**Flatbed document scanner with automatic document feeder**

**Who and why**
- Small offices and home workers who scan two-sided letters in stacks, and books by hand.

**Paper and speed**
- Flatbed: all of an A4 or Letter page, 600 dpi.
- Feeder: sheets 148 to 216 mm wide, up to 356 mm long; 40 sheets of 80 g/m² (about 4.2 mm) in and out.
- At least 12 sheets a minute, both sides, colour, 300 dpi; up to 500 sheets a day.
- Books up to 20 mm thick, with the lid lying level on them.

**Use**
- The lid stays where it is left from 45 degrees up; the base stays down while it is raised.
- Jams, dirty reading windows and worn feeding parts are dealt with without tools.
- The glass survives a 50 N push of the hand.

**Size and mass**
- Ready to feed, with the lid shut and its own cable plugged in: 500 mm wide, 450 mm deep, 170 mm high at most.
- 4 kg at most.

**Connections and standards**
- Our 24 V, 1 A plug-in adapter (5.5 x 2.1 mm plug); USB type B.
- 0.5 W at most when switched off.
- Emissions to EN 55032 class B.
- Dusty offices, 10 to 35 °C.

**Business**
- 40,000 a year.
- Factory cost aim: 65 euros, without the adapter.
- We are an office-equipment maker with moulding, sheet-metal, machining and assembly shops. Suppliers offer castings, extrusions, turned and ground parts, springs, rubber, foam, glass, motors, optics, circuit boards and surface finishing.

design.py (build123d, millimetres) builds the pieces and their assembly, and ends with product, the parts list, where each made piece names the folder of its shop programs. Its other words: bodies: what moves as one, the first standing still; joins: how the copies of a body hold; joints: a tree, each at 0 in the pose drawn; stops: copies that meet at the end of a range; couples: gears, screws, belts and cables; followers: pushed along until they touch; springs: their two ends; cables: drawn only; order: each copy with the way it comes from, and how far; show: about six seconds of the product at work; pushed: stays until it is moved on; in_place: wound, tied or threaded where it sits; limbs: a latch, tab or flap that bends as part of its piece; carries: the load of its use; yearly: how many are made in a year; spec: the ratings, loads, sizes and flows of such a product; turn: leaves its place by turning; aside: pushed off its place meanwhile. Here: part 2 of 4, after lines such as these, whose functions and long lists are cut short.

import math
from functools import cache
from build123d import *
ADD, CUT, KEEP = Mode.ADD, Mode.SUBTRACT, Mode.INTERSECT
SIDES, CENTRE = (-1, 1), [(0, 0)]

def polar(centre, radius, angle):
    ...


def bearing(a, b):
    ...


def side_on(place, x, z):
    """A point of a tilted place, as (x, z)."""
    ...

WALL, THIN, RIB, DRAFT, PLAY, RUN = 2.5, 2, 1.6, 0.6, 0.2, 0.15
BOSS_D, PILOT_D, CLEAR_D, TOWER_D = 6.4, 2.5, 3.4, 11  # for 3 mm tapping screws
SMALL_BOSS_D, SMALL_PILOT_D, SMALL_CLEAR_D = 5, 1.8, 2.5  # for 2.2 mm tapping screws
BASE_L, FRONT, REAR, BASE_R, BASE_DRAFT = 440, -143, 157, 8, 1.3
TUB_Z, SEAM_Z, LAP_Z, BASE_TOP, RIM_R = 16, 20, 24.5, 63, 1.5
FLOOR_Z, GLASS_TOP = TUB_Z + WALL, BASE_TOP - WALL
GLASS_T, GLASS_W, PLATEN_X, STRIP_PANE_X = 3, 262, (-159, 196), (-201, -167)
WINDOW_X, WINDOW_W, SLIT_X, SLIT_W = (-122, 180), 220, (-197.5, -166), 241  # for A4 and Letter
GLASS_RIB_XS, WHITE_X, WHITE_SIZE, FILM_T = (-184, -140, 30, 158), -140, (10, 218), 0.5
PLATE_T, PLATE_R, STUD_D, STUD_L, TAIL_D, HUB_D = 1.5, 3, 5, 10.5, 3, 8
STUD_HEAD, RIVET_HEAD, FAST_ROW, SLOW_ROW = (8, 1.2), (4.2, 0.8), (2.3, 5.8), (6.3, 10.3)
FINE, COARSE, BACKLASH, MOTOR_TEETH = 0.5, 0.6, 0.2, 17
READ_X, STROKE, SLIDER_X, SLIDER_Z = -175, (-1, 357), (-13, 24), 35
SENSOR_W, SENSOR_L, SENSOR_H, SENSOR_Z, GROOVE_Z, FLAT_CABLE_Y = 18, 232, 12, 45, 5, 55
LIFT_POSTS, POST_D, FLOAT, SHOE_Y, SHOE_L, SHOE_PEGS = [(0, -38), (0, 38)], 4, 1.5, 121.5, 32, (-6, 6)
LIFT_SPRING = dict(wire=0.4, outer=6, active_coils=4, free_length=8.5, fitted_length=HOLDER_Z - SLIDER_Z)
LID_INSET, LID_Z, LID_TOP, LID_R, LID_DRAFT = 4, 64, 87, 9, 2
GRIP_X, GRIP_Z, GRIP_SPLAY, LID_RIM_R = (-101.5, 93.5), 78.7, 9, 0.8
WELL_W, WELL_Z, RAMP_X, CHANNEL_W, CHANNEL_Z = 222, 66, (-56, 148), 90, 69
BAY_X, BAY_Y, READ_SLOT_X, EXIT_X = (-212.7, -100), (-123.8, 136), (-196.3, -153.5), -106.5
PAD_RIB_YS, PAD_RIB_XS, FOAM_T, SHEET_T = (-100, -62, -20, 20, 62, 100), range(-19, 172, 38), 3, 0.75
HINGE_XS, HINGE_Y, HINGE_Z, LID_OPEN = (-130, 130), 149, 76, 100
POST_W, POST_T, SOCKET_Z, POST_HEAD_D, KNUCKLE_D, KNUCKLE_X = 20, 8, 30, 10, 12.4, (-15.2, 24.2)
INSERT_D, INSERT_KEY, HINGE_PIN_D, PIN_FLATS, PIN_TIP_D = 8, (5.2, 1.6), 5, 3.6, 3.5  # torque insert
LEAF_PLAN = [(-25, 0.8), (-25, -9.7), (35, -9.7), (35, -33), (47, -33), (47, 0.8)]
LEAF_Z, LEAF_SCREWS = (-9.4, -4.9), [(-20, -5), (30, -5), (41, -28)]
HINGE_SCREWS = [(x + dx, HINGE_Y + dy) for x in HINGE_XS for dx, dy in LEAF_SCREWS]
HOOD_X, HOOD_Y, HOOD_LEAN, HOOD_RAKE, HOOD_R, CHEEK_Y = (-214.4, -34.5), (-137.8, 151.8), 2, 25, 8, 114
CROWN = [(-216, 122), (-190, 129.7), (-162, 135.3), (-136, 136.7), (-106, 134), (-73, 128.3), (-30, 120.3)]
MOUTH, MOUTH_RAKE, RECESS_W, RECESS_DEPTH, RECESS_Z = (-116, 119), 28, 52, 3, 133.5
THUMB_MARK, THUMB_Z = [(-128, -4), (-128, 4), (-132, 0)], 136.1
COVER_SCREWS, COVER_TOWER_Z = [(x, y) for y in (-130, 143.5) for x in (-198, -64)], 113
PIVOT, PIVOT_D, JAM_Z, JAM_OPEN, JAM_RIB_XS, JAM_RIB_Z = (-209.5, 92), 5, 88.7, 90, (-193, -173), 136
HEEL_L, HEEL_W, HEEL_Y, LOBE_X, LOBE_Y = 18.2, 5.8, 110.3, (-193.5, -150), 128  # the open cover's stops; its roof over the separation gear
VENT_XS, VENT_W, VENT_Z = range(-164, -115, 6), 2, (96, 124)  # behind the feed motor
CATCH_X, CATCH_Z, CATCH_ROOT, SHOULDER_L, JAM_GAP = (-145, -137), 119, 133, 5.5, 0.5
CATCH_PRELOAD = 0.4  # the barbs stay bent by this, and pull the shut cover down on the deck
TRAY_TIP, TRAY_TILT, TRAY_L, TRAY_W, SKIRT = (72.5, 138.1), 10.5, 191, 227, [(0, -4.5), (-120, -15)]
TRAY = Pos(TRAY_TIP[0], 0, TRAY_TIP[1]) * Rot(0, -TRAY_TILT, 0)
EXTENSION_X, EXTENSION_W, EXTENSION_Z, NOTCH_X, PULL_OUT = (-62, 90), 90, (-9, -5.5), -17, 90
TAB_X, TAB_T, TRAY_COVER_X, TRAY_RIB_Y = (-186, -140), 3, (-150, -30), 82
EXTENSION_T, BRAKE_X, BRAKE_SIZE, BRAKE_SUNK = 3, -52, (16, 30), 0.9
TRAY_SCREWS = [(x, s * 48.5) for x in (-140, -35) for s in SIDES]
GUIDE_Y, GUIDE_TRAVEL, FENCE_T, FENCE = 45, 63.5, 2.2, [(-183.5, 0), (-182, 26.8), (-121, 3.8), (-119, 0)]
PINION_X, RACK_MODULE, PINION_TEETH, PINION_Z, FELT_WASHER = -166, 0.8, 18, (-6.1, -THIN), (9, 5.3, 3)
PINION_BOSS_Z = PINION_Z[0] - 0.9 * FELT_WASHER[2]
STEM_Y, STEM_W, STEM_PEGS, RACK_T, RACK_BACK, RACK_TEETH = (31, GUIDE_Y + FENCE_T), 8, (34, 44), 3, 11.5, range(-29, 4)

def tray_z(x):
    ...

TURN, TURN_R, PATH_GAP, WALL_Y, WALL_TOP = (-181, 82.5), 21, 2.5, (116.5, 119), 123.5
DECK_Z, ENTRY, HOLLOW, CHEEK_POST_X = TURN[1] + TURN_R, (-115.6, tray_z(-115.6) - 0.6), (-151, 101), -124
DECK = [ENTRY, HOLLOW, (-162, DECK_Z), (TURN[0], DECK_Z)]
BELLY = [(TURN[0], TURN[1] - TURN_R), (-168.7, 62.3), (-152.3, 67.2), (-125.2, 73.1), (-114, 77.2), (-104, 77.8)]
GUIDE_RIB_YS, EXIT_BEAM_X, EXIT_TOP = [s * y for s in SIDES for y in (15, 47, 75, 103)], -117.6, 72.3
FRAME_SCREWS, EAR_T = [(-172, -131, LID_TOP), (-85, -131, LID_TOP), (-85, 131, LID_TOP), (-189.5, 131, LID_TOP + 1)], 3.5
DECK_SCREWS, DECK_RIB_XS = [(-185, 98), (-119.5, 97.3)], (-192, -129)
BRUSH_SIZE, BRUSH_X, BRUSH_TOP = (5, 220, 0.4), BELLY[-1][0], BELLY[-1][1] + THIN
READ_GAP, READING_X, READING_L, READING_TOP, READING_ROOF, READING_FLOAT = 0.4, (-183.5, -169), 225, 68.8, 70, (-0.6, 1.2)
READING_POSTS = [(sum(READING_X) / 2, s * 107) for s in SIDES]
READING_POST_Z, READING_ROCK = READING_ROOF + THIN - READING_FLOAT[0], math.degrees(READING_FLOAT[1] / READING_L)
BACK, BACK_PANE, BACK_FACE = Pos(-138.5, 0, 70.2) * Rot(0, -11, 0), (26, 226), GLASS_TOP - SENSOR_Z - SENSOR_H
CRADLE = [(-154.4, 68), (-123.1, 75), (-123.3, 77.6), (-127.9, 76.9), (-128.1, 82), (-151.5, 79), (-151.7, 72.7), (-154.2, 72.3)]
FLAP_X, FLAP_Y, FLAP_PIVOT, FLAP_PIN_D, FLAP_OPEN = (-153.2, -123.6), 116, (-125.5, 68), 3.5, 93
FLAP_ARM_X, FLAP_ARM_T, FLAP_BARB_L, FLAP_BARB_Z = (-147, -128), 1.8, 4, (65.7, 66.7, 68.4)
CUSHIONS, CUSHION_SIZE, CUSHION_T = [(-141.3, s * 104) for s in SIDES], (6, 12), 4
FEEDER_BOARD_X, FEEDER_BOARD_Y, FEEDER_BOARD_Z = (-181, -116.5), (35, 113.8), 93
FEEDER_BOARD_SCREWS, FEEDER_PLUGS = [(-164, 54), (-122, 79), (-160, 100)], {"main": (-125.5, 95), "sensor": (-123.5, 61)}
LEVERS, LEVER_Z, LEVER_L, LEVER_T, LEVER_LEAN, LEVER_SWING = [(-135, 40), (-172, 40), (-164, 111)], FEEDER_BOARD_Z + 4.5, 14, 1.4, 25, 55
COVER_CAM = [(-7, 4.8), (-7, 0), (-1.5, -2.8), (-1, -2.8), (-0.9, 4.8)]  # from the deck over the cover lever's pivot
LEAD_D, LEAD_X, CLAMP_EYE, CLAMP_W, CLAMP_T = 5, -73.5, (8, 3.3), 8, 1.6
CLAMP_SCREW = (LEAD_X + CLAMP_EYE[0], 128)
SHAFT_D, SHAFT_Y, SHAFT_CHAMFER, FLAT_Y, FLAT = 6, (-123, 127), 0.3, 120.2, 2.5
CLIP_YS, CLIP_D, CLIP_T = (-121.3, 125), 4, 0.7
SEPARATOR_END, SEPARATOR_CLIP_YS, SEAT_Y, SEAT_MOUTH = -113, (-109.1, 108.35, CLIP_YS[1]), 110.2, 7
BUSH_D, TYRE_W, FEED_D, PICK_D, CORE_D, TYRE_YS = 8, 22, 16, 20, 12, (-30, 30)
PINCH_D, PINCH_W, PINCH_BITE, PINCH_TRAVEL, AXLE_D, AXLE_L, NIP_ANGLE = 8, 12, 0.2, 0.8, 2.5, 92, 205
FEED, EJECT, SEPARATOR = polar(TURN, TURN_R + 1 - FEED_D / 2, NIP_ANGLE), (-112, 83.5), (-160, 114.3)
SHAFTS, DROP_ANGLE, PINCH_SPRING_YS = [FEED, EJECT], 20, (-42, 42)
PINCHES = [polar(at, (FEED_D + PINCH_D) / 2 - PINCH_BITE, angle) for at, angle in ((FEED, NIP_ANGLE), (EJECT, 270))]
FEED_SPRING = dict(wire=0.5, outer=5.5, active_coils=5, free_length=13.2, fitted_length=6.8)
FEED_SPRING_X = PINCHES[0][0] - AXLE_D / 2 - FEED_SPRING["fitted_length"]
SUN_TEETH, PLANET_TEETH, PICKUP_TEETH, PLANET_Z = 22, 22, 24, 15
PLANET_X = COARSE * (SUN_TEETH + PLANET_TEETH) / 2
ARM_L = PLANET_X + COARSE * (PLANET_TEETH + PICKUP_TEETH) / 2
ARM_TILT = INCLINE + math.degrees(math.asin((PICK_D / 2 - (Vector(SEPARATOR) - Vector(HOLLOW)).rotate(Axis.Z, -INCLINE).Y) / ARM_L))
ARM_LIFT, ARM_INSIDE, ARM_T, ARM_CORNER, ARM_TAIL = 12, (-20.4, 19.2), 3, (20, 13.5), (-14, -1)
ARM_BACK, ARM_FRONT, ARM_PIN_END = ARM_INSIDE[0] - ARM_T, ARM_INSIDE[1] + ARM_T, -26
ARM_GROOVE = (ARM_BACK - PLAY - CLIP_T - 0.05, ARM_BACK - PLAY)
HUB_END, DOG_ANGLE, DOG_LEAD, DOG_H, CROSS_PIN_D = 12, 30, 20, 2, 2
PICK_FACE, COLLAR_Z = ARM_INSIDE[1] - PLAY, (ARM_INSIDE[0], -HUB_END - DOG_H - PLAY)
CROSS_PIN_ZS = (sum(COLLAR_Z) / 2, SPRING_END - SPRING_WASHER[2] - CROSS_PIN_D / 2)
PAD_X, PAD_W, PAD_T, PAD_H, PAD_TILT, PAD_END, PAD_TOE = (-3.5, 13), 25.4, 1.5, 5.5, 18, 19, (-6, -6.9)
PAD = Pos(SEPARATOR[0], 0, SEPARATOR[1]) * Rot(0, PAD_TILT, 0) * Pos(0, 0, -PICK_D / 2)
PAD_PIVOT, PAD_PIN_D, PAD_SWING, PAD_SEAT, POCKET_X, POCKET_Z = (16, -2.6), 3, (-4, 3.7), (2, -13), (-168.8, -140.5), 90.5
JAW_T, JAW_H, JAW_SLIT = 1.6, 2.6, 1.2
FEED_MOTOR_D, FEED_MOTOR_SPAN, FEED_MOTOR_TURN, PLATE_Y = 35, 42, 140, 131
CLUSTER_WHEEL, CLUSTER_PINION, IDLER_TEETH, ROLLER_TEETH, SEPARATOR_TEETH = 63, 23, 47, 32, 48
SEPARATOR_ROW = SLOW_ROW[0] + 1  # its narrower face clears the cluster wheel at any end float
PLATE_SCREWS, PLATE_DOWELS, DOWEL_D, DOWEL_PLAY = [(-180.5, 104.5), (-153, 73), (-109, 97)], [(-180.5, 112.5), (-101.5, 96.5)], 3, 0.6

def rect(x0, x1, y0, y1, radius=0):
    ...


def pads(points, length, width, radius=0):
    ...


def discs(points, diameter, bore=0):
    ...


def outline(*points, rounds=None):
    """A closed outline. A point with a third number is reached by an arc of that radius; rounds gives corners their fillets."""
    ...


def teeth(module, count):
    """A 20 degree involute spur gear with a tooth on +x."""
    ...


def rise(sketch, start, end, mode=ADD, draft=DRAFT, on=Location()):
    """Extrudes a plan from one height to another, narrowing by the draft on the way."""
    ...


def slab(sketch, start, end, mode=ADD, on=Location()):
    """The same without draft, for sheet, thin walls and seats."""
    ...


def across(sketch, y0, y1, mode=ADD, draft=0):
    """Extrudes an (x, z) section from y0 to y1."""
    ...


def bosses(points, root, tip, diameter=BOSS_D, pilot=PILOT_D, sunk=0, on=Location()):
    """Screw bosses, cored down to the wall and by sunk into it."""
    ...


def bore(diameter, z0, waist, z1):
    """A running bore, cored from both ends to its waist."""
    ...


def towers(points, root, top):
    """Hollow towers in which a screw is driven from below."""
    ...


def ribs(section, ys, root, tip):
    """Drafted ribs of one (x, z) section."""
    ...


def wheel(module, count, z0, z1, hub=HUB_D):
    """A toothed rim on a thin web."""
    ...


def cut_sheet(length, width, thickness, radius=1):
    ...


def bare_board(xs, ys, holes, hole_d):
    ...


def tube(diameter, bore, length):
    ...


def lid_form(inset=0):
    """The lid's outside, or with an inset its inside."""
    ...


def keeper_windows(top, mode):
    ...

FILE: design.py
def make_lid():
    under, outer_r, leaf_z = LID_TOP - WALL, TURN_R + PATH_GAP, HINGE_Z + LEAF_Z[1]
    *over_top, (bay_x, bay_y, bay_z) = FRAME_SCREWS
    with BuildPart() as room:
        add(lid_form(WALL))
        rise(pads([((BAY_X[1] + WINDOW_X[1]) / 2, y) for y in PAD_RIB_YS], WINDOW_X[1] - BAY_X[1], RIB), under, LID_Z, CUT)
        rise(pads([(x, 0) for x in PAD_RIB_XS], RIB, 2 * PAD_RIB_YS[-1]), under, LID_Z, CUT)
        rise(pads(HINGE_SCREWS, RIB, 2 * (HINGE_Y - PAD_RIB_YS[-1])), under, leaf_z, CUT)
    with BuildPart() as lid:
        add(lid_form())
        # Finger recess; one blend runs round it and along the rim
        left, right = GRIP_X
        across(outline((left, LID_Z), (left + GRIP_SPLAY, GRIP_Z), (right - GRIP_SPLAY, GRIP_Z), (right, LID_Z), (right + 3, LID_Z), (0, BASE_TOP), (left - 3, LID_Z),
                       rounds={0: 2, 1: 5, 2: 5, 3: 2}), FRONT, FRONT + LID_INSET + WALL + 1, CUT)
        fillet(lid.faces().sort_by(Axis.Y)[0].edges().sort_by(Axis.Z)[0], LID_RIM_R)
        add(room.part, mode=CUT)
        # Notches for the hinges; fastenings of hinges, path frame, cable and side covers
        for x in HINGE_XS:
            rise(rect(x + KNUCKLE_X[0] - 0.7, x + KNUCKLE_X[1] + 0.7, HINGE_Y - 0.5, REAR), LID_Z, HINGE_Z + KNUCKLE_D / 2 + PLAY, CUT)
        bosses(HINGE_SCREWS, under, leaf_z, sunk=0.5)
        bosses([CLAMP_SCREW, *(at[:2] for at in over_top)], under, GRIP_Z + 0.3, sunk=WALL)
        rise(rect(bay_x - RIB / 2, bay_x + RIB / 2, bay_y + 2, BAY_Y[1] + 1), WELL_Z, under)
        rise(discs([(bay_x, bay_y)], BOSS_D), WELL_Z, bay_z)
        for diameter, start, end in ((PILOT_D, bay_z, bay_z - 9), (CLEAR_D, LID_Z, bay_z - 11)):
            rise(discs([(bay_x, bay_y)], diameter), start, end, CUT)
        towers(COVER_SCREWS, LID_TOP, COVER_TOWER_Z)
        slab(discs([(x, y - s * 5) for x in (-205, -135) for y, s in zip(BAY_Y, SIDES)], 4), LID_Z, BASE_TOP)  # rests
        # Reading slot, and the flap's opening, whose edge stops the open flap
        edge = FLAP_PIVOT[0] + (FLAP_PIVOT[1] - LID_Z) * math.tan(math.radians(FLAP_OPEN / 2))
        slab(rect(*READ_SLOT_X, -SLIT_W / 2, SLIT_W / 2), LID_Z, WELL_Z, CUT)
        slab(rect(READ_SLOT_X[1], edge, -FLAP_Y - 0.3, FLAP_Y + 0.3), LID_Z, WELL_Z, CUT)
        # Outer guides of the turn; the feed pinch axle slides on ledges under two keepers, its springs lie in saddles
        (x, z), r, back = PINCHES[0], AXLE_D / 2, BAY_X[0] - 1
        cheek_ys = [y + s * (PINCH_W / 2 + 1.1) for y in TYRE_YS for s in SIDES]
        funnel = outline((back, WELL_Z), (READ_SLOT_X[0], WELL_Z), polar(TURN, outer_r - 0.5, 198), polar(TURN, outer_r + 2.2, 172), (back, TURN[1] - 1))
        ribs(funnel, [y for y in GUIDE_RIB_YS if abs(y) > AXLE_L / 2], WELL_Z, LID_TOP)
        rise(pads([((back + x) / 2 + r, y) for y in cheek_ys], x + AXLE_D - back, RIB), WELL_Z, z - r)
        rise(pads([(at, y) for at in (FEED_SPRING_X + 0.4, x - r - PINCH_TRAVEL - RIB / 2) for y in PINCH_SPRING_YS], RIB, 10), WELL_Z, z + 1)
        slab(pads([((FEED_SPRING_X + x - r) / 2, y) for y in PINCH_SPRING_YS], FEED_SPRING["fitted_length"], FEED_SPRING["outer"] + PLAY),
             z + 1, z - FEED_SPRING["outer"] / 2, CUT)
        for s in SIDES:
            tip, root = s * (AXLE_L / 2 - 1), s * (AXLE_L / 2 + 0.5)
            slab(outline((root, z + r + 0.1), (tip, z + r + 0.1), (tip, z + r + 1), (root, z + r + 2.5)), x - 1.7, x + 0.9, on=Plane.YZ.location)
        keeper_windows(WELL_Z, CUT)
        across(discs([TURN], 2 * outer_r), -SLIT_W / 2, SLIT_W / 2, CUT)
        # Exit: two beams from wall to wall, and guides that fall away behind the nip; its pinch axle lies in their slots
        (x, z), crest = PINCHES[1], EJECT[1] - FEED_D / 2 - 0.9
        rise(pads([(at, sum(BAY_Y) / 2) for at in (EXIT_BEAM_X, EXIT_X)], THIN, BAY_Y[1] - BAY_Y[0] + 2), WELL_Z, EXIT_TOP)
        guide = outline((edge + 0.5, WELL_Z), (EXIT_X, WELL_Z), (EXIT_X, EXIT_TOP), (x + 2, crest - 0.4), (x - 2, crest), (edge + 0.5, EXIT_TOP - 0.8))
        ribs(guide, GUIDE_RIB_YS + cheek_ys, WELL_Z, LID_TOP)
        slab(pads([(x, 0)], AXLE_D + PLAY, AXLE_L), z - r - PINCH_TRAVEL, crest, CUT)
        slab(discs([(x, y) for y in PINCH_SPRING_YS], POST_D), WELL_Z, WELL_Z + 2)
    return lid.part


def flap_section(inset=0):
    """It starts below the scoop's crest, and a land leads the sheet's edge onto the white strip."""
    seat, edge = -READ_GAP - FILM_T - inset, -WHITE_SIZE[0] / 2 - 0.3
    land = [] if inset else [(edge, seat + FILM_T + 0.1), (edge - 1, seat + FILM_T + 0.1)]
    top = [side_on(BACK, *at) for at in ((14, seat), (edge, seat), *land)]
    return outline((FLAP_X[0] + 2.3 * inset, LID_Z), (FLAP_X[1], LID_Z), (FLAP_X[1] - 0.1, top[0][1] - 0.8), *top, (FLAP_X[0] + 2.3 * inset + 0.05, LID_Z + 0.6))


def make_backing_flap():
    arm, body = FLAP_Y - FLAP_ARM_T, BACK_PANE[1] / 2 - 0.3
    low, tip, high = FLAP_BARB_Z
    with BuildPart() as room:
        across(flap_section(1.8), FRONT, REAR)
        rise(pads([(FLAP_X[1] - RIB - 5.5 - k * (11 + RIB), 0) for k in (0, 1)], 11, 2 * (body - RIB)), LID_Z, LID_TOP, KEEP)
        rise(pads(CUSHIONS, *[side + 4 for side in CUSHION_SIZE]), LID_TOP, WELL_Z, CUT)
    with BuildPart() as flap:
        across(flap_section(), -FLAP_Y, FLAP_Y)
        add(room.part, mode=CUT)
        slab(pads([(0, s * (body - 1.25)) for s in SIDES], 4, 2.5), -READ_GAP - FILM_T, 0, on=BACK)  # spacers bear on the glass
        for s in SIDES:
            rise(rect(FLAP_X[0] - 1, FLAP_ARM_X[1], s * body, s * (FLAP_Y + 1)), LID_TOP, LID_Z, CUT)
            rise(rect(FLAP_ARM_X[0], FLAP_ARM_X[1] + 1, s * arm, s * FLAP_Y), LID_Z, high)
            barb = outline((s * (arm + 1), low), (s * FLAP_Y, low), (s * (FLAP_Y + 1), tip), (s * (FLAP_Y - 0.2), high), (s * (arm + 1), high))
            slab(barb, FLAP_ARM_X[0] + 0.1, FLAP_ARM_X[0] + FLAP_BARB_L, on=Plane.YZ.location)
            across(discs([FLAP_PIVOT], FLAP_PIN_D), s * FLAP_Y, s * WALL_Y[1])
    return flap.part


def make_flap_cushion():
    """On the shut lid it stands on the base and presses the flap's spacers on the glass."""
    return cut_sheet(*CUSHION_SIZE, CUSHION_T)


def make_back_pane():
    return cut_sheet(*BACK_PANE, GLASS_T)


def pin_section(grow=0):
    with BuildSketch() as section:
        Circle(HINGE_PIN_D / 2 + grow)
        Rectangle(PIN_FLATS + 2 * grow, 2 * HINGE_PIN_D, mode=KEEP)
    return section.sketch


def insert_section(grow=0):
    return discs(CENTRE, INSERT_D + 2 * grow) + rect(-INSERT_KEY[0] - grow, 0, -INSERT_KEY[1] / 2 - grow, INSERT_KEY[1] / 2 + grow)


def make_hinge_post():
    """Drawn flat, about its pin. The shoulder stands on the base and stops the open lid."""
    half, foot, seat = POST_T / 2, SOCKET_Z - HINGE_Z, BASE_TOP - HINGE_Z
    back = lambda h: Vector(REAR - LID_INSET - HINGE_Y - (HINGE_Z + h - LID_Z) * math.tan(math.radians(LID_DRAFT)), h).rotate(Axis.Z, -LID_OPEN)
    near, far = back(3), back(10)
    with BuildPart() as post:
        for s in SIDES:
            rise(discs(CENTRE, POST_HEAD_D), 0, s * POST_W / 2)
            rise(outline((half, 0), (-half, 0), (-half, foot), (half, foot), rounds={2: 1.5, 3: 1.5}), 0, s * POST_W / 2)
            rise(outline((near.X, seat), (far.X, seat), (far.X, far.Y), (near.X, near.Y)), 0, s * POST_W / 2)
            rise(pads([(0, y) for y in (-11.5, -24.5, -37.5)], 2.6, 10.5, 1), s * POST_W / 2, s, CUT)
            rise(discs([(5.3, seat + 3.8)], 3.5), s * POST_W / 2, s, CUT)
        slab(pin_section(-0.03), -POST_W / 2, POST_W / 2, CUT)
    return post.part

def make_hinge_leaf():
    """Its arm reaches forward to the third screw, which takes the torque."""
    r, (low, high), front = KNUCKLE_D / 2, LEAF_Z, LEAF_PLAN[1][1] + 0.3
    gusset = outline((front, high), (0, high), polar((0, 0), r, 150), (front + 2, -1))
    spans = [(s * (POST_W / 2 + PLAY), end) for end, s in zip(KNUCKLE_X, SIDES)]
    with BuildPart() as knuckles:
        slab(discs(CENTRE, KNUCKLE_D) + gusset, *KNUCKLE_X, on=Plane.YZ.location)
        rise(Sketch([rect(*span, -12, 12) for span in spans]), low, r + 1, KEEP)
        rise(rect(spans[1][0] + THIN, KNUCKLE_X[1] - THIN, -12, -r - 0.6), r, high - 1, CUT)
    with BuildPart() as leaf:
        rise(outline(*LEAF_PLAN, rounds=dict.fromkeys(range(len(LEAF_PLAN)), 2)), high, low)
        add(knuckles.part)
        for start, end in map(sorted, spans):
            rise(rect(start + 1.2, end - 1.2, front + 1.5, -2.5), low, high - 1.5, CUT)
        rise(pads([(0, front + 1.6)], POST_W + 2, 3), high, -1.5)
        rise(pads(CENTRE, POST_W + 2 * PLAY + 0.1, POST_T + 1), low, high, CUT)
        slab(discs(CENTRE, PIN_TIP_D + PLAY), KNUCKLE_X[0], 0, CUT, Plane.YZ.location)
        slab(insert_section(-0.03), 0, KNUCKLE_X[1], CUT, Plane.YZ.location)
        slab(discs(LEAF_SCREWS, CLEAR_D), high, low, CUT)
    return leaf.part


def make_torque_insert():
    with BuildPart() as barrel:
        slab(insert_section(), POST_W / 2 + PLAY, KNUCKLE_X[1])
        slab(discs(CENTRE, HINGE_PIN_D + 0.04), 0, KNUCKLE_X[1] - 1, CUT)
    return barrel.part


def make_hinge_pin():
    with BuildPart() as pin:
        slab(discs(CENTRE, PIN_TIP_D), KNUCKLE_X[0], -POST_W / 2)
        slab(pin_section(), -POST_W / 2, POST_W / 2)
        slab(discs(CENTRE, HINGE_PIN_D), POST_W / 2, KNUCKLE_X[1] - 1)
    return pin.part


def make_pressure_foam():
    """It backs the whole sheet, and the lid's weight squeezes it."""
    return cut_sheet(WINDOW_X[1] - WINDOW_X[0] - 3, WINDOW_W - 3, FOAM_T)


def make_pressure_sheet():
    return cut_sheet(WINDOW_X[1] - WINDOW_X[0] - 3, WINDOW_W - 3, SHEET_T)


# Hood
@cache
def hood_form(inset=0):
    """The whole hood's outside, or with an inset its inside."""
    left, right = (HOOD_X[0] + inset, LID_TOP), (HOOD_X[1] - 1.1 * inset, LID_TOP)
    with BuildPart() as form:
        across(outline(left, right, polar(right, 60, 90 + HOOD_RAKE), polar(left, 55, 90 - HOOD_LEAN)), FRONT, REAR)
        rise(rect(-BASE_L, 0, HOOD_Y[0] + inset, HOOD_Y[1] - inset), LID_TOP, LID_TOP + 52, KEEP, 1)
        fillet(form.edges().filter_by_position(Axis.Z, LID_TOP + 20, LID_TOP + 30), HOOD_R - inset)
        with BuildSketch(Plane.XZ.offset(-REAR)):
            with BuildLine():
                crown = Spline([(x, z - inset) for x, z in CROWN])
                Polyline(crown @ 1, (CROWN[-1][0], LID_Z), (CROWN[0][0], LID_Z), crown @ 0)
            make_face()
        extrude(amount=REAR - FRONT, mode=KEEP)
        if not inset:
            fillet(form.faces().sort_by(Axis.Z)[-1].edges(), 0.8)
    return form.part


@cache
def cheek_form(side, inset=0):
    with BuildPart() as form:
        add(hood_form(inset))
        rise(rect(-BASE_L, 0, side * (CHEEK_Y + inset), side * BASE_L), LID_TOP, LID_TOP + 60, KEEP)
    return form.part


def side_cover(side):
    screws = [at for at in COVER_SCREWS if at[1] * side > 0]
    left, post, end = HOOD_X[0] + THIN, CHEEK_POST_X, -58
    with BuildPart() as room:
        add(cheek_form(side, THIN))
        rise(discs(screws, BOSS_D), COVER_TOWER_Z + 16, COVER_TOWER_Z, CUT)
        rise(pads([(left, side * (WALL_Y[1] + 1.5))], 14, THIN), COVER_TOWER_Z + 16, LID_TOP, CUT)  # backs the wall that keeps the pivot in
    with BuildPart() as cover:
        add(cheek_form(side))
        add(room.part, mode=CUT)
        rise(discs(screws, PILOT_D), COVER_TOWER_Z, COVER_TOWER_Z + 11, CUT)
        # The inner wall clears the shafts and the jam cover's pivot, holds the tray down and takes the catch
        opening = outline((left, LID_TOP), (end + 1, LID_TOP), (end, tray_z(end)), (ENTRY[0], tray_z(ENTRY[0])), (post + 1, ENTRY[1] + 0.3), (post, CATCH_Z),
                          (LOBE_X[0], CATCH_Z), polar(PIVOT, SHOULDER_L + 2.5, 50), polar((left, LID_TOP), 12, 90 - HOOD_LEAN))
        across(opening, side * (CHEEK_Y - 1), side * (CHEEK_Y + 3), CUT)
    return cover.part


def make_front_cover():
    return side_cover(-1)


def lobe_notch(mode):
    """Its left edge is bevelled the way that the jam cover swings."""
    (left, right), knee = LOBE_X, (LOBE_X[0] - PLAY, 126.6)
    across(outline(knee, (left, CATCH_Z), (right - PLAY, CATCH_Z), (right, LID_TOP + 55), polar(knee, 20, 153)), 0, LOBE_Y, mode)


def vents(end, mode):
    across(pads([(x, sum(VENT_Z) / 2) for x in VENT_XS], VENT_W, VENT_Z[1] - VENT_Z[0], 0.9), HOOD_Y[1] - 3, end, mode)


def make_rear_cover():
    with BuildPart() as cover:
        add(side_cover(1))
        lobe_notch(CUT)
        vents(REAR, CUT)
        rise(pads([(LEAD_X, HOOD_Y[1])], LEAD_D + 0.4, 6), LID_TOP, LID_TOP + LEAD_D + 1, CUT)
    return cover.part


def mouth(z, inset=0):
    """A point on the jam cover's raked face."""
    return MOUTH[0] - 1.1 * inset - (z - MOUTH[1]) * math.tan(math.radians(MOUTH_RAKE)), z


@cache
def jam_form(inset=0):
    with BuildPart() as form:
        add(hood_form(inset))
        rise(pads(CENTRE, 2 * BASE_L, 2 * (CHEEK_Y - JAM_GAP - inset)), LID_TOP, LID_TOP + 60, KEEP)
        across(outline(mouth(LID_Z, inset), (0, LID_Z), (0, 140), mouth(140, inset)), FRONT, REAR, CUT)
        deep, top = RECESS_DEPTH + inset, RECESS_Z + 2 * inset
        across(outline(mouth(LID_Z, deep), (0, LID_Z), (0, top), mouth(top, deep)), -RECESS_W / 2 - inset, RECESS_W / 2 + inset, CUT)
    return form.part


def below_jam_cover(gap, angle, *edge):
    """What the jam cover leaves free: the turn with a gap round it, as far as that angle, and all below the edge that follows."""
    radius = TURN_R + gap
    start = (TURN[0] - math.sqrt(radius**2 - (JAM_Z - TURN[1]) ** 2), JAM_Z)
    return outline((-BASE_L / 2, JAM_Z), start, (*polar(TURN, radius, angle), radius), *edge, (0, MOUTH[1]), (0, LID_Z), (-BASE_L / 2, LID_Z))


def bush_seat(side, end, mode):
    """A seat with one slit jaw, into which a bush of the pickup unit snaps."""
    (x, z), half = SEPARATOR, SEAT_MOUTH / 2
    throat = outline((x - half, z), (x - half, z - 3), (x - 4.6, z - 7), (x + 4.6, z - 7), (x + half, z - 3), (x + half, z))
    slits = rect(x + 2.8, x + 4, z, z + 14) + rect(x + 6.3, x + 7.5, z - 7, z + 14)
    across(discs([SEPARATOR], BUSH_D) + throat + slits, side * (SEAT_Y - 1), side * end, mode)


def make_jam_cover():
    """It carries the pickup unit, so that opening it parts the separation nip and takes the unit's gear out of mesh."""
    edge, arm_stop = CHEEK_Y - 1, polar(SEPARATOR, math.hypot(*ARM_CORNER), bearing((0, 0), ARM_CORNER) + ARM_TILT + ARM_LIFT)
    x, z = SEPARATOR
    catch = [(at, height) for at, s in zip(CATCH_X, SIDES) for height in (CATCH_Z - 4, MOUTH[1])[::s]]
    with BuildPart() as room:
        add(jam_form(THIN))
        for y in GUIDE_RIB_YS:
            rise(rect(-BASE_L / 2, x - (8.5 if abs(y) < TYRE_W else 6), y - RIB / 2 - 0.1, y + RIB / 2 + 0.1), JAM_RIB_Z, LID_TOP, CUT)
        rise(pads([(at, 0) for at in JAM_RIB_XS], RIB, 2 * GUIDE_RIB_YS[-1]), JAM_RIB_Z, DECK_Z + 12, CUT)
        rise(pads([(PIVOT[0], s * edge) for s in SIDES], 14, 6.4), JAM_RIB_Z, LID_TOP, CUT)
        rise(pads([(x - 6, s * edge) for s in SIDES], 27, 2 * (edge - SEAT_Y) + 0.3), JAM_RIB_Z, LID_TOP, CUT)
        rise(pads([(PIVOT[0] + 3.5, s * (edge - 5)) for s in SIDES], 2.4, 10), JAM_RIB_Z, LID_TOP, CUT)
        rise(pads([(arm_stop[0], 0)], 3, RIB), JAM_RIB_Z, arm_stop[1], CUT)
    with BuildPart() as lobe:
        add(hood_form())
        slab(rect(LOBE_X[0] + JAM_GAP, LOBE_X[1] - JAM_GAP, edge - 1, LOBE_Y - JAM_GAP), WALL_TOP, LID_TOP + 55, KEEP)
        add(hood_form(THIN), mode=CUT)
    with BuildPart() as cover:
        add(jam_form())
        add(room.part, mode=CUT)
        add(lobe.part)
        slab(outline(*THUMB_MARK), THUMB_Z, THUMB_Z + 1, CUT)
        across(below_jam_cover(0.6, 90, (TURN[0] + 2, DECK_Z), (x - 7, DECK_Z), (x - 6, z - 6), (x + 6.4, z - 6), (x + 6.6, MOUTH[1]), *catch), FRONT, REAR, CUT)
        across(below_jam_cover(PATH_GAP, 100, (x - 6, z - 5.3), (x - 5, MOUTH[1])), -WINDOW_W / 2, WINDOW_W / 2, CUT)
        # A sloping cam lays the cover lever down, and follows it into the deck's slot
        ribs(Pos(LEVERS[2][0], DECK_Z) * outline(*COVER_CAM), [LEVERS[2][1]], WALL_TOP, LEVER_Z)
        # Pivots on shoulders, heels that meet the deck when it is open, and catches
        shoulder = Pos(*PIVOT) * outline((0, -2.4), (SHOULDER_L, -2.4), (SHOULDER_L, 1), (0, 2.4))
        heel = Pos(*PIVOT) * outline((-HEEL_W / 2, 0), (-HEEL_W / 2, 2 - HEEL_L), (0, -HEEL_L), (HEEL_W / 2, -HEEL_L), (HEEL_W / 2, -12), (SHOULDER_L, -3), (SHOULDER_L, 0))
        for s in SIDES:
            bush_seat(s, CHEEK_Y, CUT)
            across(discs([PIVOT], PIVOT_D), s * (edge - 1), s * WALL_Y[1])
            across(shoulder, s * (edge - 1), s * WALL_Y[0])
            across(heel, s * HEEL_Y, s * (edge + 0.3))
            rise(pads([(at, s * edge) for at in CATCH_X], 1.6, 6), CATCH_Z - 4, CATCH_ROOT, CUT)
            barb = outline((s * edge, CATCH_Z - 3.6), (s * (edge + 2.1 + CATCH_PRELOAD), CATCH_Z - 0.8), (s * edge, CATCH_Z + 1.3 + CATCH_PRELOAD))
            slab(barb, CATCH_X[0] + 1.5, CATCH_X[1] - 1.5, on=Plane.YZ.location)
    return cover.part


# Paper path
def between_walls(mode):
    rise(pads(CENTRE, 2 * BASE_L, 2 * WALL_Y[0] + 2), 160, 40, mode)


def make_path_frame():
    left, end, pane = BAY_X[0] + 1.5, BELLY[-1][0], BACK_PANE[0] / 2
    rim, toe = (TURN[0] - TURN_R, TURN[1]), (TURN[0] - math.sqrt(TURN_R**2 - (TURN[1] - WELL_Z) ** 2), WELL_Z)
    wall = outline((left, WELL_Z), toe, (*BELLY[0], -TURN_R), BELLY[1], (READ_SLOT_X[1] - 3, WELL_Z), (EXIT_BEAM_X - 2.5, WELL_Z), (EXIT_BEAM_X - 2, EXIT_TOP + 1),
                   *BELLY[4:], (end + 1, LID_TOP), (-60, LID_TOP), (-60, tray_z(-60)), (-128, tray_z(-128)), (-130, WALL_TOP), (-186, WALL_TOP), (left + 1, 114))
    floor = outline(rim, (*BELLY[0], -TURN_R), *BELLY[1:], *[(x, z + THIN) for x, z in BELLY[::-1]], (rim[0] + THIN, rim[1], TURN_R - THIN))
    with BuildPart() as frame:
        across(wall, -WALL_Y[1], WALL_Y[1])
        between_walls(CUT)
        across(floor, -WALL_Y[1], WALL_Y[1])
        # Channel of the reading guide
        front, back = READING_X[0] - 0.4, READING_X[1] + 0.4
        rise(rect(front - THIN, back + THIN, 1 - WALL_Y[1], WALL_Y[1] - 1), BELLY[0][1] + THIN, READING_ROOF + THIN)
        rise(rect(front, back, -FLAP_Y, FLAP_Y), GLASS_TOP, READING_ROOF, CUT)
        slab(pads(READING_POSTS, SMALL_BOSS_D + 0.1, SMALL_BOSS_D + 0.6, SMALL_BOSS_D / 2), READING_ROOF, READING_ROOF + THIN, CUT)
        # Cradle of the second image sensor: its glass is taped in from below, the sensor lies on ledges at its ends
        across(outline(*CRADLE), -WALL_Y[1], WALL_Y[1])
        first, last = side_on(BACK, -pane - 0.4, GLASS_T), side_on(BACK, pane + 0.9, GLASS_T)
        across(outline(first, last, polar(last, 6, -88), polar(first, 6, -92)), -BACK_PANE[1] / 2 - 0.5, BACK_PANE[1] / 2 + 0.5, CUT)
        first, last = (side_on(BACK, s * (SENSOR_W / 2 + PLAY), BACK_FACE) for s in SIDES)
        across(outline(first, last, polar(last, 12, 89), side_on(BACK, -SENSOR_W / 2 - PLAY, 15)), -WALL_Y[0], WALL_Y[0], CUT)
        slab(pads(CENTRE, SENSOR_W, BACK_PANE[1] - 2), GLASS_T, BACK_FACE, CUT, BACK)
        # Windows for the tyres and the jam cover's heels; keyholes through which the shafts drop in
        rise(pads([(x, y) for x in (FEED[0] - 8, EJECT[0]) for y in TYRE_YS], 19, TYRE_W + 2), LID_TOP, BASE_TOP, CUT)
        rise(pads([(FEED[0] - 8, s * (HEEL_Y + 1.5)) for s in SIDES], 9, 4.4), LID_TOP, PIVOT[1] - HEEL_L - 0.6, CUT)
        across(discs(SHAFTS, BUSH_D), FRONT, REAR, CUT)
        half = SHAFT_D / 2 + 0.1
        across(Pos(*FEED) * Rot(0, 0, DROP_ANGLE) * (rect(-half, half, 0, 50) + rect(-20, 0, 27, 50)), FRONT, REAR, CUT)
        across(rect(EJECT[0], end + 2, EJECT[1] - half, EJECT[1] + half), FRONT, REAR, CUT)
        across(Pos(*SEPARATOR) * Rot(0, 0, 28) * rect(-4, 4, -4, 20, 3.9), 0, REAR, CUT)
        across(rect(LEAD_X - 3, LEAD_X + 3, LID_Z, LID_TOP + LEAD_D + 1.5, 2.9), 0, REAR, CUT)
        # Seats of jam cover, flap and tray, and room for the flap's barbs
        half = PIVOT_D / 2 + 0.1
        across(rect(left - 9, PIVOT[0] + half, PIVOT[1] - half, PIVOT[1] + half, PIVOT_D / 2), FRONT, REAR, CUT)
        half = FLAP_PIN_D / 2 + 0.1
        across(rect(FLAP_PIVOT[0] - half, FLAP_PIVOT[0] + half, GLASS_TOP, FLAP_PIVOT[1] + half, FLAP_PIN_D / 2), FRONT, REAR, CUT)
        across(rect(FLAP_ARM_X[0] - 0.7, FLAP_ARM_X[0] + FLAP_BARB_L + 0.7, LID_Z, FLAP_BARB_Z[2] + PLAY), FRONT, REAR, CUT)
        slab(rect(TAB_X[0] - RUN, TAB_X[1] + RUN, FRONT, REAR), -TAB_T, 1, CUT, TRAY)
        across(discs(DECK_SCREWS, CLEAR_D), FRONT, REAR, CUT)
        # Bosses and dowels of the gear plate; ears
        bosses(PLATE_SCREWS, -WALL_Y[1], -PLATE_Y, on=Plane.XZ.location)
        across(discs(PLATE_DOWELS, DOWEL_D + 1.5), WALL_Y[1], PLATE_Y, draft=DRAFT)
        across(discs(PLATE_DOWELS, DOWEL_D), PLATE_Y, PLATE_Y + PLATE_T + 1)
        for x, y, z in FRAME_SCREWS:
            s, half = math.copysign(1, y), 7 if z == LID_TOP else 4.5
            across(rect(x - half, x + half, z, z + EAR_T), s * WALL_Y[1], y + s * 4)
            slab(rect(x - 1.6, x + 1.6, y - s * 1.6, y + s * 9, 1.5), z, z + EAR_T, CUT)
    return frame.part


def make_antistatic_brush():
    """Its foil is stuck on the exit's lip, and its fibres sweep the sheet."""
    return cut_sheet(*BRUSH_SIZE, 0.5)


def reading_section(inset=0):
    (left, right), face = READING_X, GLASS_TOP + READ_GAP + inset
    return outline((left, face + 1.7), (left + 4, face), (right - 2, face), (right, face + 0.4), (right, READING_ROOF), (left, READING_ROOF))


def make_reading_guide():
    face, half = GLASS_TOP + READ_GAP, READING_L / 2
    with BuildPart() as room:
        rise(rect(READING_X[0] + RIB, READING_X[1] - RIB, RIB - half, half - RIB), READING_TOP, face)
        across(reading_section(1.8), FRONT, REAR, KEEP)
        slab(pads(READING_POSTS, 20, RIB), face, READING_ROOF - LIFT_SPRING["fitted_length"], CUT)  # seats of the springs
    with BuildPart() as guide:
        rise(rect(*READING_X, -half, half), READING_TOP, face)
        across(reading_section(), FRONT, REAR, KEEP)
        add(room.part, mode=CUT)
        slab(pads([(READ_X, s * (half - 1.5)) for s in SIDES], 7, 2.5), face, GLASS_TOP)  # feet, beside the widest sheet
        bosses(READING_POSTS, face + 1.8, READING_POST_Z, SMALL_BOSS_D, SMALL_PILOT_D)
    return guide.part


def deck_line(inset=0):
    return [*[(x, z - inset) for x, z in DECK], (*polar(TURN, TURN_R - inset, 178), inset - TURN_R)]

def pad_pocket(mode):
    """The holder's pins snap into two seats in its walls, each past a slit jaw that stands on the floor."""
    (x, z), half, throat = side_on(PAD, *PAD_PIVOT), PAD_W / 2 + 0.3, PAD_PIN_D / 2 - RUN
    back, end, floor, top = throat + JAW_T, throat + JAW_T + JAW_SLIT, POCKET_Z - z, DECK_Z - z
    jaw = [(throat, floor), (throat, 1.2), (throat + JAW_T / 2, JAW_H), (back - 0.1, JAW_H), (back, floor)]
    slits = outline((-throat, 0), (throat - JAW_SLIT - 0.1, 0), (throat - JAW_SLIT, floor), *jaw, (end, floor), (end + 0.15, top), (-throat, top))
    rise(rect(*POCKET_X, -half, half), DECK_Z + 1, POCKET_Z, mode)
    across(Pos(x, z) * (discs(CENTRE, PAD_PIN_D + RUN) + slits), -half - THIN, half + THIN, mode)
    for s in SIDES:
        rise(rect(x - 2, x + end + 0.4, s * (half + JAW_T), s * (half + 2 * JAW_T)), DECK_Z, POCKET_Z, mode)


def make_deck():
    half, stop = PAD_W / 2 + 0.3, PIVOT[1] + HEEL_W / 2
    with BuildPart() as under:
        rise(rect(POCKET_X[0] + PLAY, POCKET_X[1] + THIN, -half - THIN, half + THIN), DECK_Z, POCKET_Z - THIN)
        rise(pads([(side_on(BACK, 0, 15)[0], s * WALL_Y[0]) for s in SIDES], 12, 4.8), DECK_Z, 80)  # hold the image sensor down
        slab(pads(CENTRE, SENSOR_W, BASE_L), 0, BACK_FACE + SENSOR_H, CUT, BACK)
        rise(pads([(x, 0) for x in DECK_RIB_XS], RIB, 2 * WALL_Y[1]), DECK_Z, stop)
        rise(pads([(DECK_RIB_XS[0] + 2.5, s * (HEEL_Y + 1.5)) for s in SIDES], 5, WALL), DECK_Z, stop)  # the open jam cover's stops
        rise(discs(FEEDER_BOARD_SCREWS, BOSS_D), DECK_Z, FEEDER_BOARD_Z)
        for x, z in DECK_SCREWS:
            rise(pads([(x, s * (WALL_Y[0] - 4)) for s in SIDES], 6.2, 11), DECK_Z, z - 3.1)
        across(outline(*deck_line(1), (TURN[0], LID_Z), (ENTRY[0], LID_Z)), FRONT, REAR, KEEP)
    with BuildPart() as deck:
        across(outline(*deck_line(), (TURN[0], TURN[1]), (ENTRY[0], TURN[1])), FRONT, REAR)
        across(outline(*deck_line(THIN), (TURN[0], LID_Z), (ENTRY[0], LID_Z)), FRONT, REAR, CUT)
        add(under.part)
        between_walls(KEEP)
        pad_pocket(CUT)
        top = side_on(PAD, -1.2, PAD_SEAT[1])
        across(outline(top, side_on(PAD, 7.5, PAD_SEAT[1]), (top[0], POCKET_Z - 0.5)), -half - 0.5, half + 0.5)  # the spring's seat
        rise(discs([(PAD_SEAT[0], 0)], 4.8), PAD_SEAT[1], PAD_SEAT[1] + 2.5, draft=PAD_TILT + 2, on=PAD)
        slab(pads([(x + 0.5 - LEVER_L / 2, y) for x, y in LEVERS], LEVER_L + 1, 3, 1), LEVER_Z, DECK_Z, CUT)
        rise(discs(FEEDER_BOARD_SCREWS, PILOT_D), FEEDER_BOARD_Z, FEEDER_BOARD_Z + 7.3, CUT)
        for s in SIDES:
            rise(rect(-BASE_L / 2, DECK_RIB_XS[0] - RIB / 2, s * (HEEL_Y - 0.6), s * REAR), DECK_Z, WELL_Z, CUT)
            across(discs(DECK_SCREWS, PILOT_D), s * WALL_Y[1], s * (WALL_Y[0] - 8.2), CUT)
    return deck.part


def make_feeder_board():
    return bare_board(FEEDER_BOARD_X, FEEDER_BOARD_Y, FEEDER_BOARD_SCREWS, 3.2)


def make_lever_sensor():
    """About its lever's pivot; the lever breaks a light beam inside."""
    flank = lambda side, reach, angle: polar(polar((0, 0), reach, 90 + angle), side * LEVER_T / 2, angle)
    low, high = LEVER_LEAN, LEVER_LEAN + LEVER_SWING
    with BuildPart() as body:
        slab(rect(-4, 4, FEEDER_BOARD_Z - LEVER_Z, 1.5), -2.7, 2.7)
        slab(discs(CENTRE, 2.4) + outline(flank(1, 0, low), flank(1, 6, low), flank(-1, 6, high), flank(-1, 0, high)), -0.85, 0.85, CUT)
        slab(discs(CENTRE, 1.3), -2.7, 2.7, CUT)
    return body.part


def make_sensor_lever():
    with BuildPart() as lever:
        slab(rect(0, LEVER_L - LEVER_T / 2, -LEVER_T / 2, LEVER_T / 2) + discs([(0, 0), (LEVER_L - LEVER_T / 2, 0)], LEVER_T), -0.75, 0.75)
        slab(discs(CENTRE, 1.2), -2.7, 2.7)
    return lever.part


def make_pad_holder():
    """Its toe goes under the deck and its pins snap in; a fingernail under the other end lifts it out."""
    (start, end), half, under, (x, z) = PAD_X, PAD_W / 2, -PAD_T - RIB, PAD_TOE
    stop = PAD_SEAT[1] + 2.5 + (PAD_PIVOT[0] - PAD_SEAT[0] + 1.5) * math.tan(math.radians(-PAD_SWING[0]))
    with BuildPart() as holder:
        rise(rect(start, PAD_END, -half, half, 1), -PAD_H, 0.1)
        slab(rect(start - 1, end + PLAY, -PAD_W, PAD_W), 0.1, -PAD_T, CUT)
        rise(rect(start + RIB, PAD_END + 1, RIB - half, half - RIB, 0.5), -PAD_H, under, CUT)
        across(outline((start, -PAD_H), (start, z), (x, z), (x, z - RIB), (start + RIB, z - RIB), (start + RIB, -PAD_H)), -5, 5)
        rise(discs([(PAD_SEAT[0], 0)], POST_D), under, stop)
        for s in SIDES:
            across(discs([PAD_PIVOT], PAD_PIN_D), s * (half - 1), s * (half + 2.3))
    return holder.part


def make_separation_pad():
    return cut_sheet(PAD_X[1] - PAD_X[0], PAD_W - 0.4, PAD_T)


# Rollers; their z runs toward the front
def driven_shaft(front, clip_ys):
    with BuildPart() as shaft:
        slab(discs(CENTRE, SHAFT_D), -SHAFT_Y[1], -front)
        chamfer(shaft.edges().filter_by(GeomType.CIRCLE), SHAFT_CHAMFER)
        for y in clip_ys:
            slab(discs(CENTRE, SHAFT_D + 1, CLIP_D), -y, -y - CLIP_T - 0.05, CUT)  # grooves to DIN 6799
        slab(rect(FLAT, SHAFT_D, -SHAFT_D, SHAFT_D), -FLAT_Y, -SHAFT_Y[1], CUT)
    return shaft.part


def make_roller_shaft():
    return driven_shaft(SHAFT_Y[0], CLIP_YS)


def cross_holes():
    slab(discs([(0, z) for z in CROSS_PIN_ZS], CROSS_PIN_D), -SHAFT_D, SHAFT_D, CUT, Plane.YZ.location)


def make_separation_shaft():
    with BuildPart() as shaft:
        add(driven_shaft(SEPARATOR_END, SEPARATOR_CLIP_YS))
        cross_holes()
    return shaft.part


def make_bush():
    with BuildPart() as bush:
        slab(discs(CENTRE, BUSH_D + 3), 0, 1)
        slab(discs(CENTRE, BUSH_D), 0, -3)
        slab(discs(CENTRE, SHAFT_D + 0.15), -3, 1, CUT)
    return bush.part


def shaft_gear(count, back=SLOW_ROW[0]):
    with BuildSketch() as bore:
        Circle(SHAFT_D / 2 + 0.02)
        add(rect(FLAT + 0.02, SHAFT_D, -SHAFT_D, SHAFT_D), mode=CUT)
    with BuildPart() as gear:
        wheel(COARSE, count, back, SLOW_ROW[1], hub=9.5)
        slab(discs(CENTRE, 9.5), PLATE_Y - CLIP_YS[1] + PLAY, PLATE_Y - FLAT_Y)
        slab(bore.sketch, 0, STUD_L + 1, CUT)
    return gear.part


def make_roller_gear():
    return shaft_gear(ROLLER_TEETH)


def make_separation_gear():
    return shaft_gear(SEPARATOR_TEETH, SEPARATOR_ROW)


def make_feed_tyre():
    return tube(FEED_D, SHAFT_D - 0.6, TYRE_W)


def make_pick_tyre():
    return tube(PICK_D, CORE_D - 0.8, TYRE_W)


def make_pinch_roller():
    with BuildPart() as roller:
        for s in SIDES:
            rise(discs(CENTRE, PINCH_D), 0, s * PINCH_W / 2)
            slab(discs(CENTRE, PINCH_D - 2 * THIN), s * PINCH_W / 2, s * 3, CUT)
        slab(discs(CENTRE, AXLE_D + PLAY), -3, 3, CUT)
    return roller.part


def make_pinch_axle():
    return tube(AXLE_D, 0, AXLE_L)


def dog(start):
    """One tooth of the lost-motion clutch that spaces the sheets."""
    corner = lambda radius, angle: polar((0, 0), radius, start + angle)
    return outline(corner(3.4, 0), corner(5.8, 0), (*corner(5.8, DOG_ANGLE), -5.8), corner(3.4, DOG_ANGLE))


def roller_core(count, axle_d, end):
    """The tyre's seat between two flanges, and a gear."""
    slab(discs(CENTRE, CORE_D), -HUB_END, HUB_END)
    for s in SIDES:
        slab(discs(CENTRE, CORE_D + 1), s * TYRE_W / 2, s * HUB_END)
    slab(teeth(COARSE, count), HUB_END, PICK_FACE)
    bore(axle_d + RUN, end, 0, PICK_FACE)


def make_separation_hub():
    with BuildPart() as hub:
        roller_core(SUN_TEETH, SHAFT_D, -HUB_END)
        slab(dog(-DOG_ANGLE - DOG_LEAD), -HUB_END, -HUB_END - DOG_H)
    return hub.part


def make_pickup_hub():
    with BuildPart() as hub:
        rise(discs(CENTRE, 10), -HUB_END, ARM_INSIDE[0] + PLAY)
        roller_core(PICKUP_TEETH, STUD_D, ARM_INSIDE[0] + PLAY)
    return hub.part


def make_clutch_collar():
    with BuildPart() as collar:
        rise(discs(CENTRE, CORE_D), *COLLAR_Z[::-1])
        slab(dog(0), COLLAR_Z[1], COLLAR_Z[1] + DOG_H)
        rise(discs(CENTRE, SHAFT_D + RUN), *COLLAR_Z[::-1], CUT)
        cross_holes()
    return collar.part


def make_pickup_idler():
    with BuildPart() as gear:
        slab(teeth(COARSE, PLANET_TEETH), PLANET_Z, PICK_FACE)
        rise(discs(CENTRE, STUD_D + 0.25), PICK_FACE, PLANET_Z, CUT)
    return gear.part


def make_arm_pin():
    with BuildPart() as pin:
        slab(discs(CENTRE, STUD_D), ARM_PIN_END, ARM_FRONT)
        slab(discs(CENTRE, STUD_HEAD[0]), ARM_FRONT, ARM_FRONT + STUD_HEAD[1])
        slab(discs(CENTRE, STUD_D + 1, CLIP_D), *ARM_GROOVE, CUT)  # groove to DIN 6799
    return pin.part


def between_plates(end, mode):
    rise(rect(-2 * ARM_L, 3 * ARM_L, -ARM_INSIDE[1] - 0.35, 0.35 - ARM_INSIDE[0]), -30, end, mode)


def make_pickup_arm():
    """Drawn upright, about the separation shaft. Its tails meet a rib of the jam cover, so that it doesn't drop when that is opened."""
    (x, top), (tail, height) = ARM_CORNER, ARM_TAIL
    with BuildPart() as arm:
        across(outline((-3, -5.5), (ARM_L + 5.5, -5.5), (ARM_L + 5.5, 4), (x, top), (-5, top), (-5.5, height + 1), ARM_TAIL, (tail, height - 2.5), rounds={1: 5, 2: 4}),
               -ARM_FRONT, -ARM_BACK)
        between_plates(top - THIN, CUT)
        rise(pads([(PLANET_X, PLAY + THIN / 2 - PLANET_Z)], 8, THIN), top - THIN, STUD_D / 2 + PLAY)  # keeps the idler in its track
        for at, diameter in ((0, SHAFT_D + PLAY), (PLANET_X, STUD_D + RUN), (ARM_L, STUD_D + RUN)):
            across(discs([(at, 0)], diameter), -ARM_FRONT, -ARM_BACK, CUT)
    return arm.part


# Input tray
def make_input_tray():
    half, track, (low, high) = TRAY_W / 2, EXTENSION_W / 2 + PLAY, EXTENSION_Z
    plan = lambda inset: rect(-TRAY_L - 9, -inset, inset - half, half - inset, 5 - inset)
    depth = SKIRT[1][1]
    with BuildPart() as tray:
        rise(plan(0), depth, 0, draft=1)
        fillet(tray.edges().group_by(Axis.Z)[-1], 1)
        rise(plan(THIN), depth, -THIN, CUT, 1)
        rise(pads([(TRAY_COVER_X[0] / 2 - 1, s * TRAY_RIB_Y) for s in SIDES], -TRAY_COVER_X[0], RIB), -THIN, depth)
        across(outline(*SKIRT, (2 - TRAY_L, depth), (-TRAY_L, -THIN), (-TRAY_L, 1), (0, 1)), FRONT, REAR, KEEP)
        for s in SIDES:
            slab(rect(*TAB_X, s * (half - THIN), s * WALL_Y[1]), -TAB_T, 0)
            rise(rect(EXTENSION_X[0] - PULL_OUT + 2, -0.5, s * track, s * (track + RIB)), -THIN, low - PLAY)  # the extension's track
            slab(pads([(PINION_X + s * (RACK_BACK + PLAY + RIB / 2), 0)], RIB, 40), -THIN, -THIN - RACK_T)  # keeps a rack in mesh
            slab(rect(PINION_X - STEM_W / 2 - PLAY, PINION_X + STEM_W / 2 + PLAY, s * STEM_Y[0], s * (STEM_Y[1] + GUIDE_TRAVEL)), -THIN, 0, CUT)
        # Cross ribs bear on the extension and stop it both ways
        rise(pads([(NOTCH_X - RIB / 2, 0), (EXTENSION_X[0] + THIN + RIB / 2, 0)], RIB, 2 * track + RIB), -THIN, high)
        rise(rect(NOTCH_X - 0.1, 5, -track - 0.1, track + 0.1), 0, low - 1, CUT)
        bosses(TRAY_SCREWS, -THIN, low - PLAY, SMALL_BOSS_D, SMALL_PILOT_D)
        bosses([(PINION_X, 0)], -THIN, PINION_BOSS_Z, SMALL_BOSS_D, SMALL_PILOT_D, 0.9)
    return tray.part


def make_tray_cover():
    with BuildPart() as cover:
        slab(rect(*TRAY_COVER_X, -EXTENSION_W / 2 - 8, EXTENSION_W / 2 + 8, 4), 0, -THIN)
        slab(discs(TRAY_SCREWS, SMALL_CLEAR_D), 0, -THIN, CUT)
        slab(pads([(BRAKE_X, 0)], BRAKE_SIZE[0] + 0.6, BRAKE_SIZE[1] + 0.6, 1), 0, -BRAKE_SUNK, CUT)
    return cover.part


def make_friction_pad():
    return cut_sheet(*BRAKE_SIZE, 2)


def make_extension():
    (start, end), (low, high), half = EXTENSION_X, EXTENSION_Z, EXTENSION_W / 2
    grip = NOTCH_X + PULL_OUT
    with BuildPart() as extension:
        rise(rect(start, end, -half, half, 1.5), low - THIN, high + THIN)
        slab(rect(start + THIN, grip, -half, half), high, high + THIN, CUT)
        fillet(extension.faces().filter_by(Axis.Z).group_by(Axis.Z)[-1].sort_by(Axis.X)[-1].edges(), 0.8)
        for x, side, z in ((start - 1, half + 1, low), (start - 1, half - THIN, high - EXTENSION_T), (grip + THIN, half - THIN, high)):
            rise(rect(x, end - THIN, -side, side), low - THIN, z, CUT)
    return extension.part


def width_guide(side):
    with BuildPart() as guide:
        rise(rect(-TRAY_L, 0, side * GUIDE_Y, side * (GUIDE_Y + FENCE_T)), 0, 30)
        across(outline(*FENCE, rounds={1: 7, 2: 3}), FRONT, REAR, KEEP)
        rise(rect(PINION_X - 15, PINION_X + 15, side * (STEM_Y[0] - 3), side * (GUIDE_Y + 2)), 0, 1.2, draft=30)
        slab(rect(PINION_X - STEM_W / 2, PINION_X + STEM_W / 2, side * STEM_Y[0], side * STEM_Y[1]), 0, -THIN - PLAY)
        slab(discs([(PINION_X, side * y) for y in STEM_PEGS], 3), -THIN - PLAY, -THIN - PLAY - RACK_T)
    return guide.part


def make_front_guide():
    return width_guide(-1)


def make_rear_guide():
    return width_guide(1)


def make_rack():
    m, line = RACK_MODULE, RACK_MODULE * PINION_TEETH / 2
    half = lambda x: m * (math.pi - BACKLASH) / 4 + (x - line) * math.tan(math.radians(20))
    flank = (line + 1.25 * m, line - m)
    edge = [(x, math.pi * m * (k + 0.5) + s * half(x)) for k in RACK_TEETH for s in SIDES for x in flank[::-s]]
    with BuildPart() as rack:
        with BuildSketch():
            Polygon((RACK_BACK, edge[0][1]), (RACK_BACK, STEM_Y[1]), (flank[0], STEM_Y[1]), *edge[::-1], align=None)
            add(rect(-5.6, RACK_BACK, STEM_Y[0] - 1, STEM_Y[1]))
            add(discs([(0, y) for y in STEM_PEGS], 3 + RUN), mode=CUT)
        extrude(amount=-RACK_T)
    return rack.part


def make_guide_pinion():
    with BuildPart() as pinion:
        slab(teeth(RACK_MODULE, PINION_TEETH), *PINION_Z)
        rise(discs(CENTRE, SMALL_BOSS_D + RUN), PINION_Z[1], PINION_Z[0], CUT)
    return pinion.part
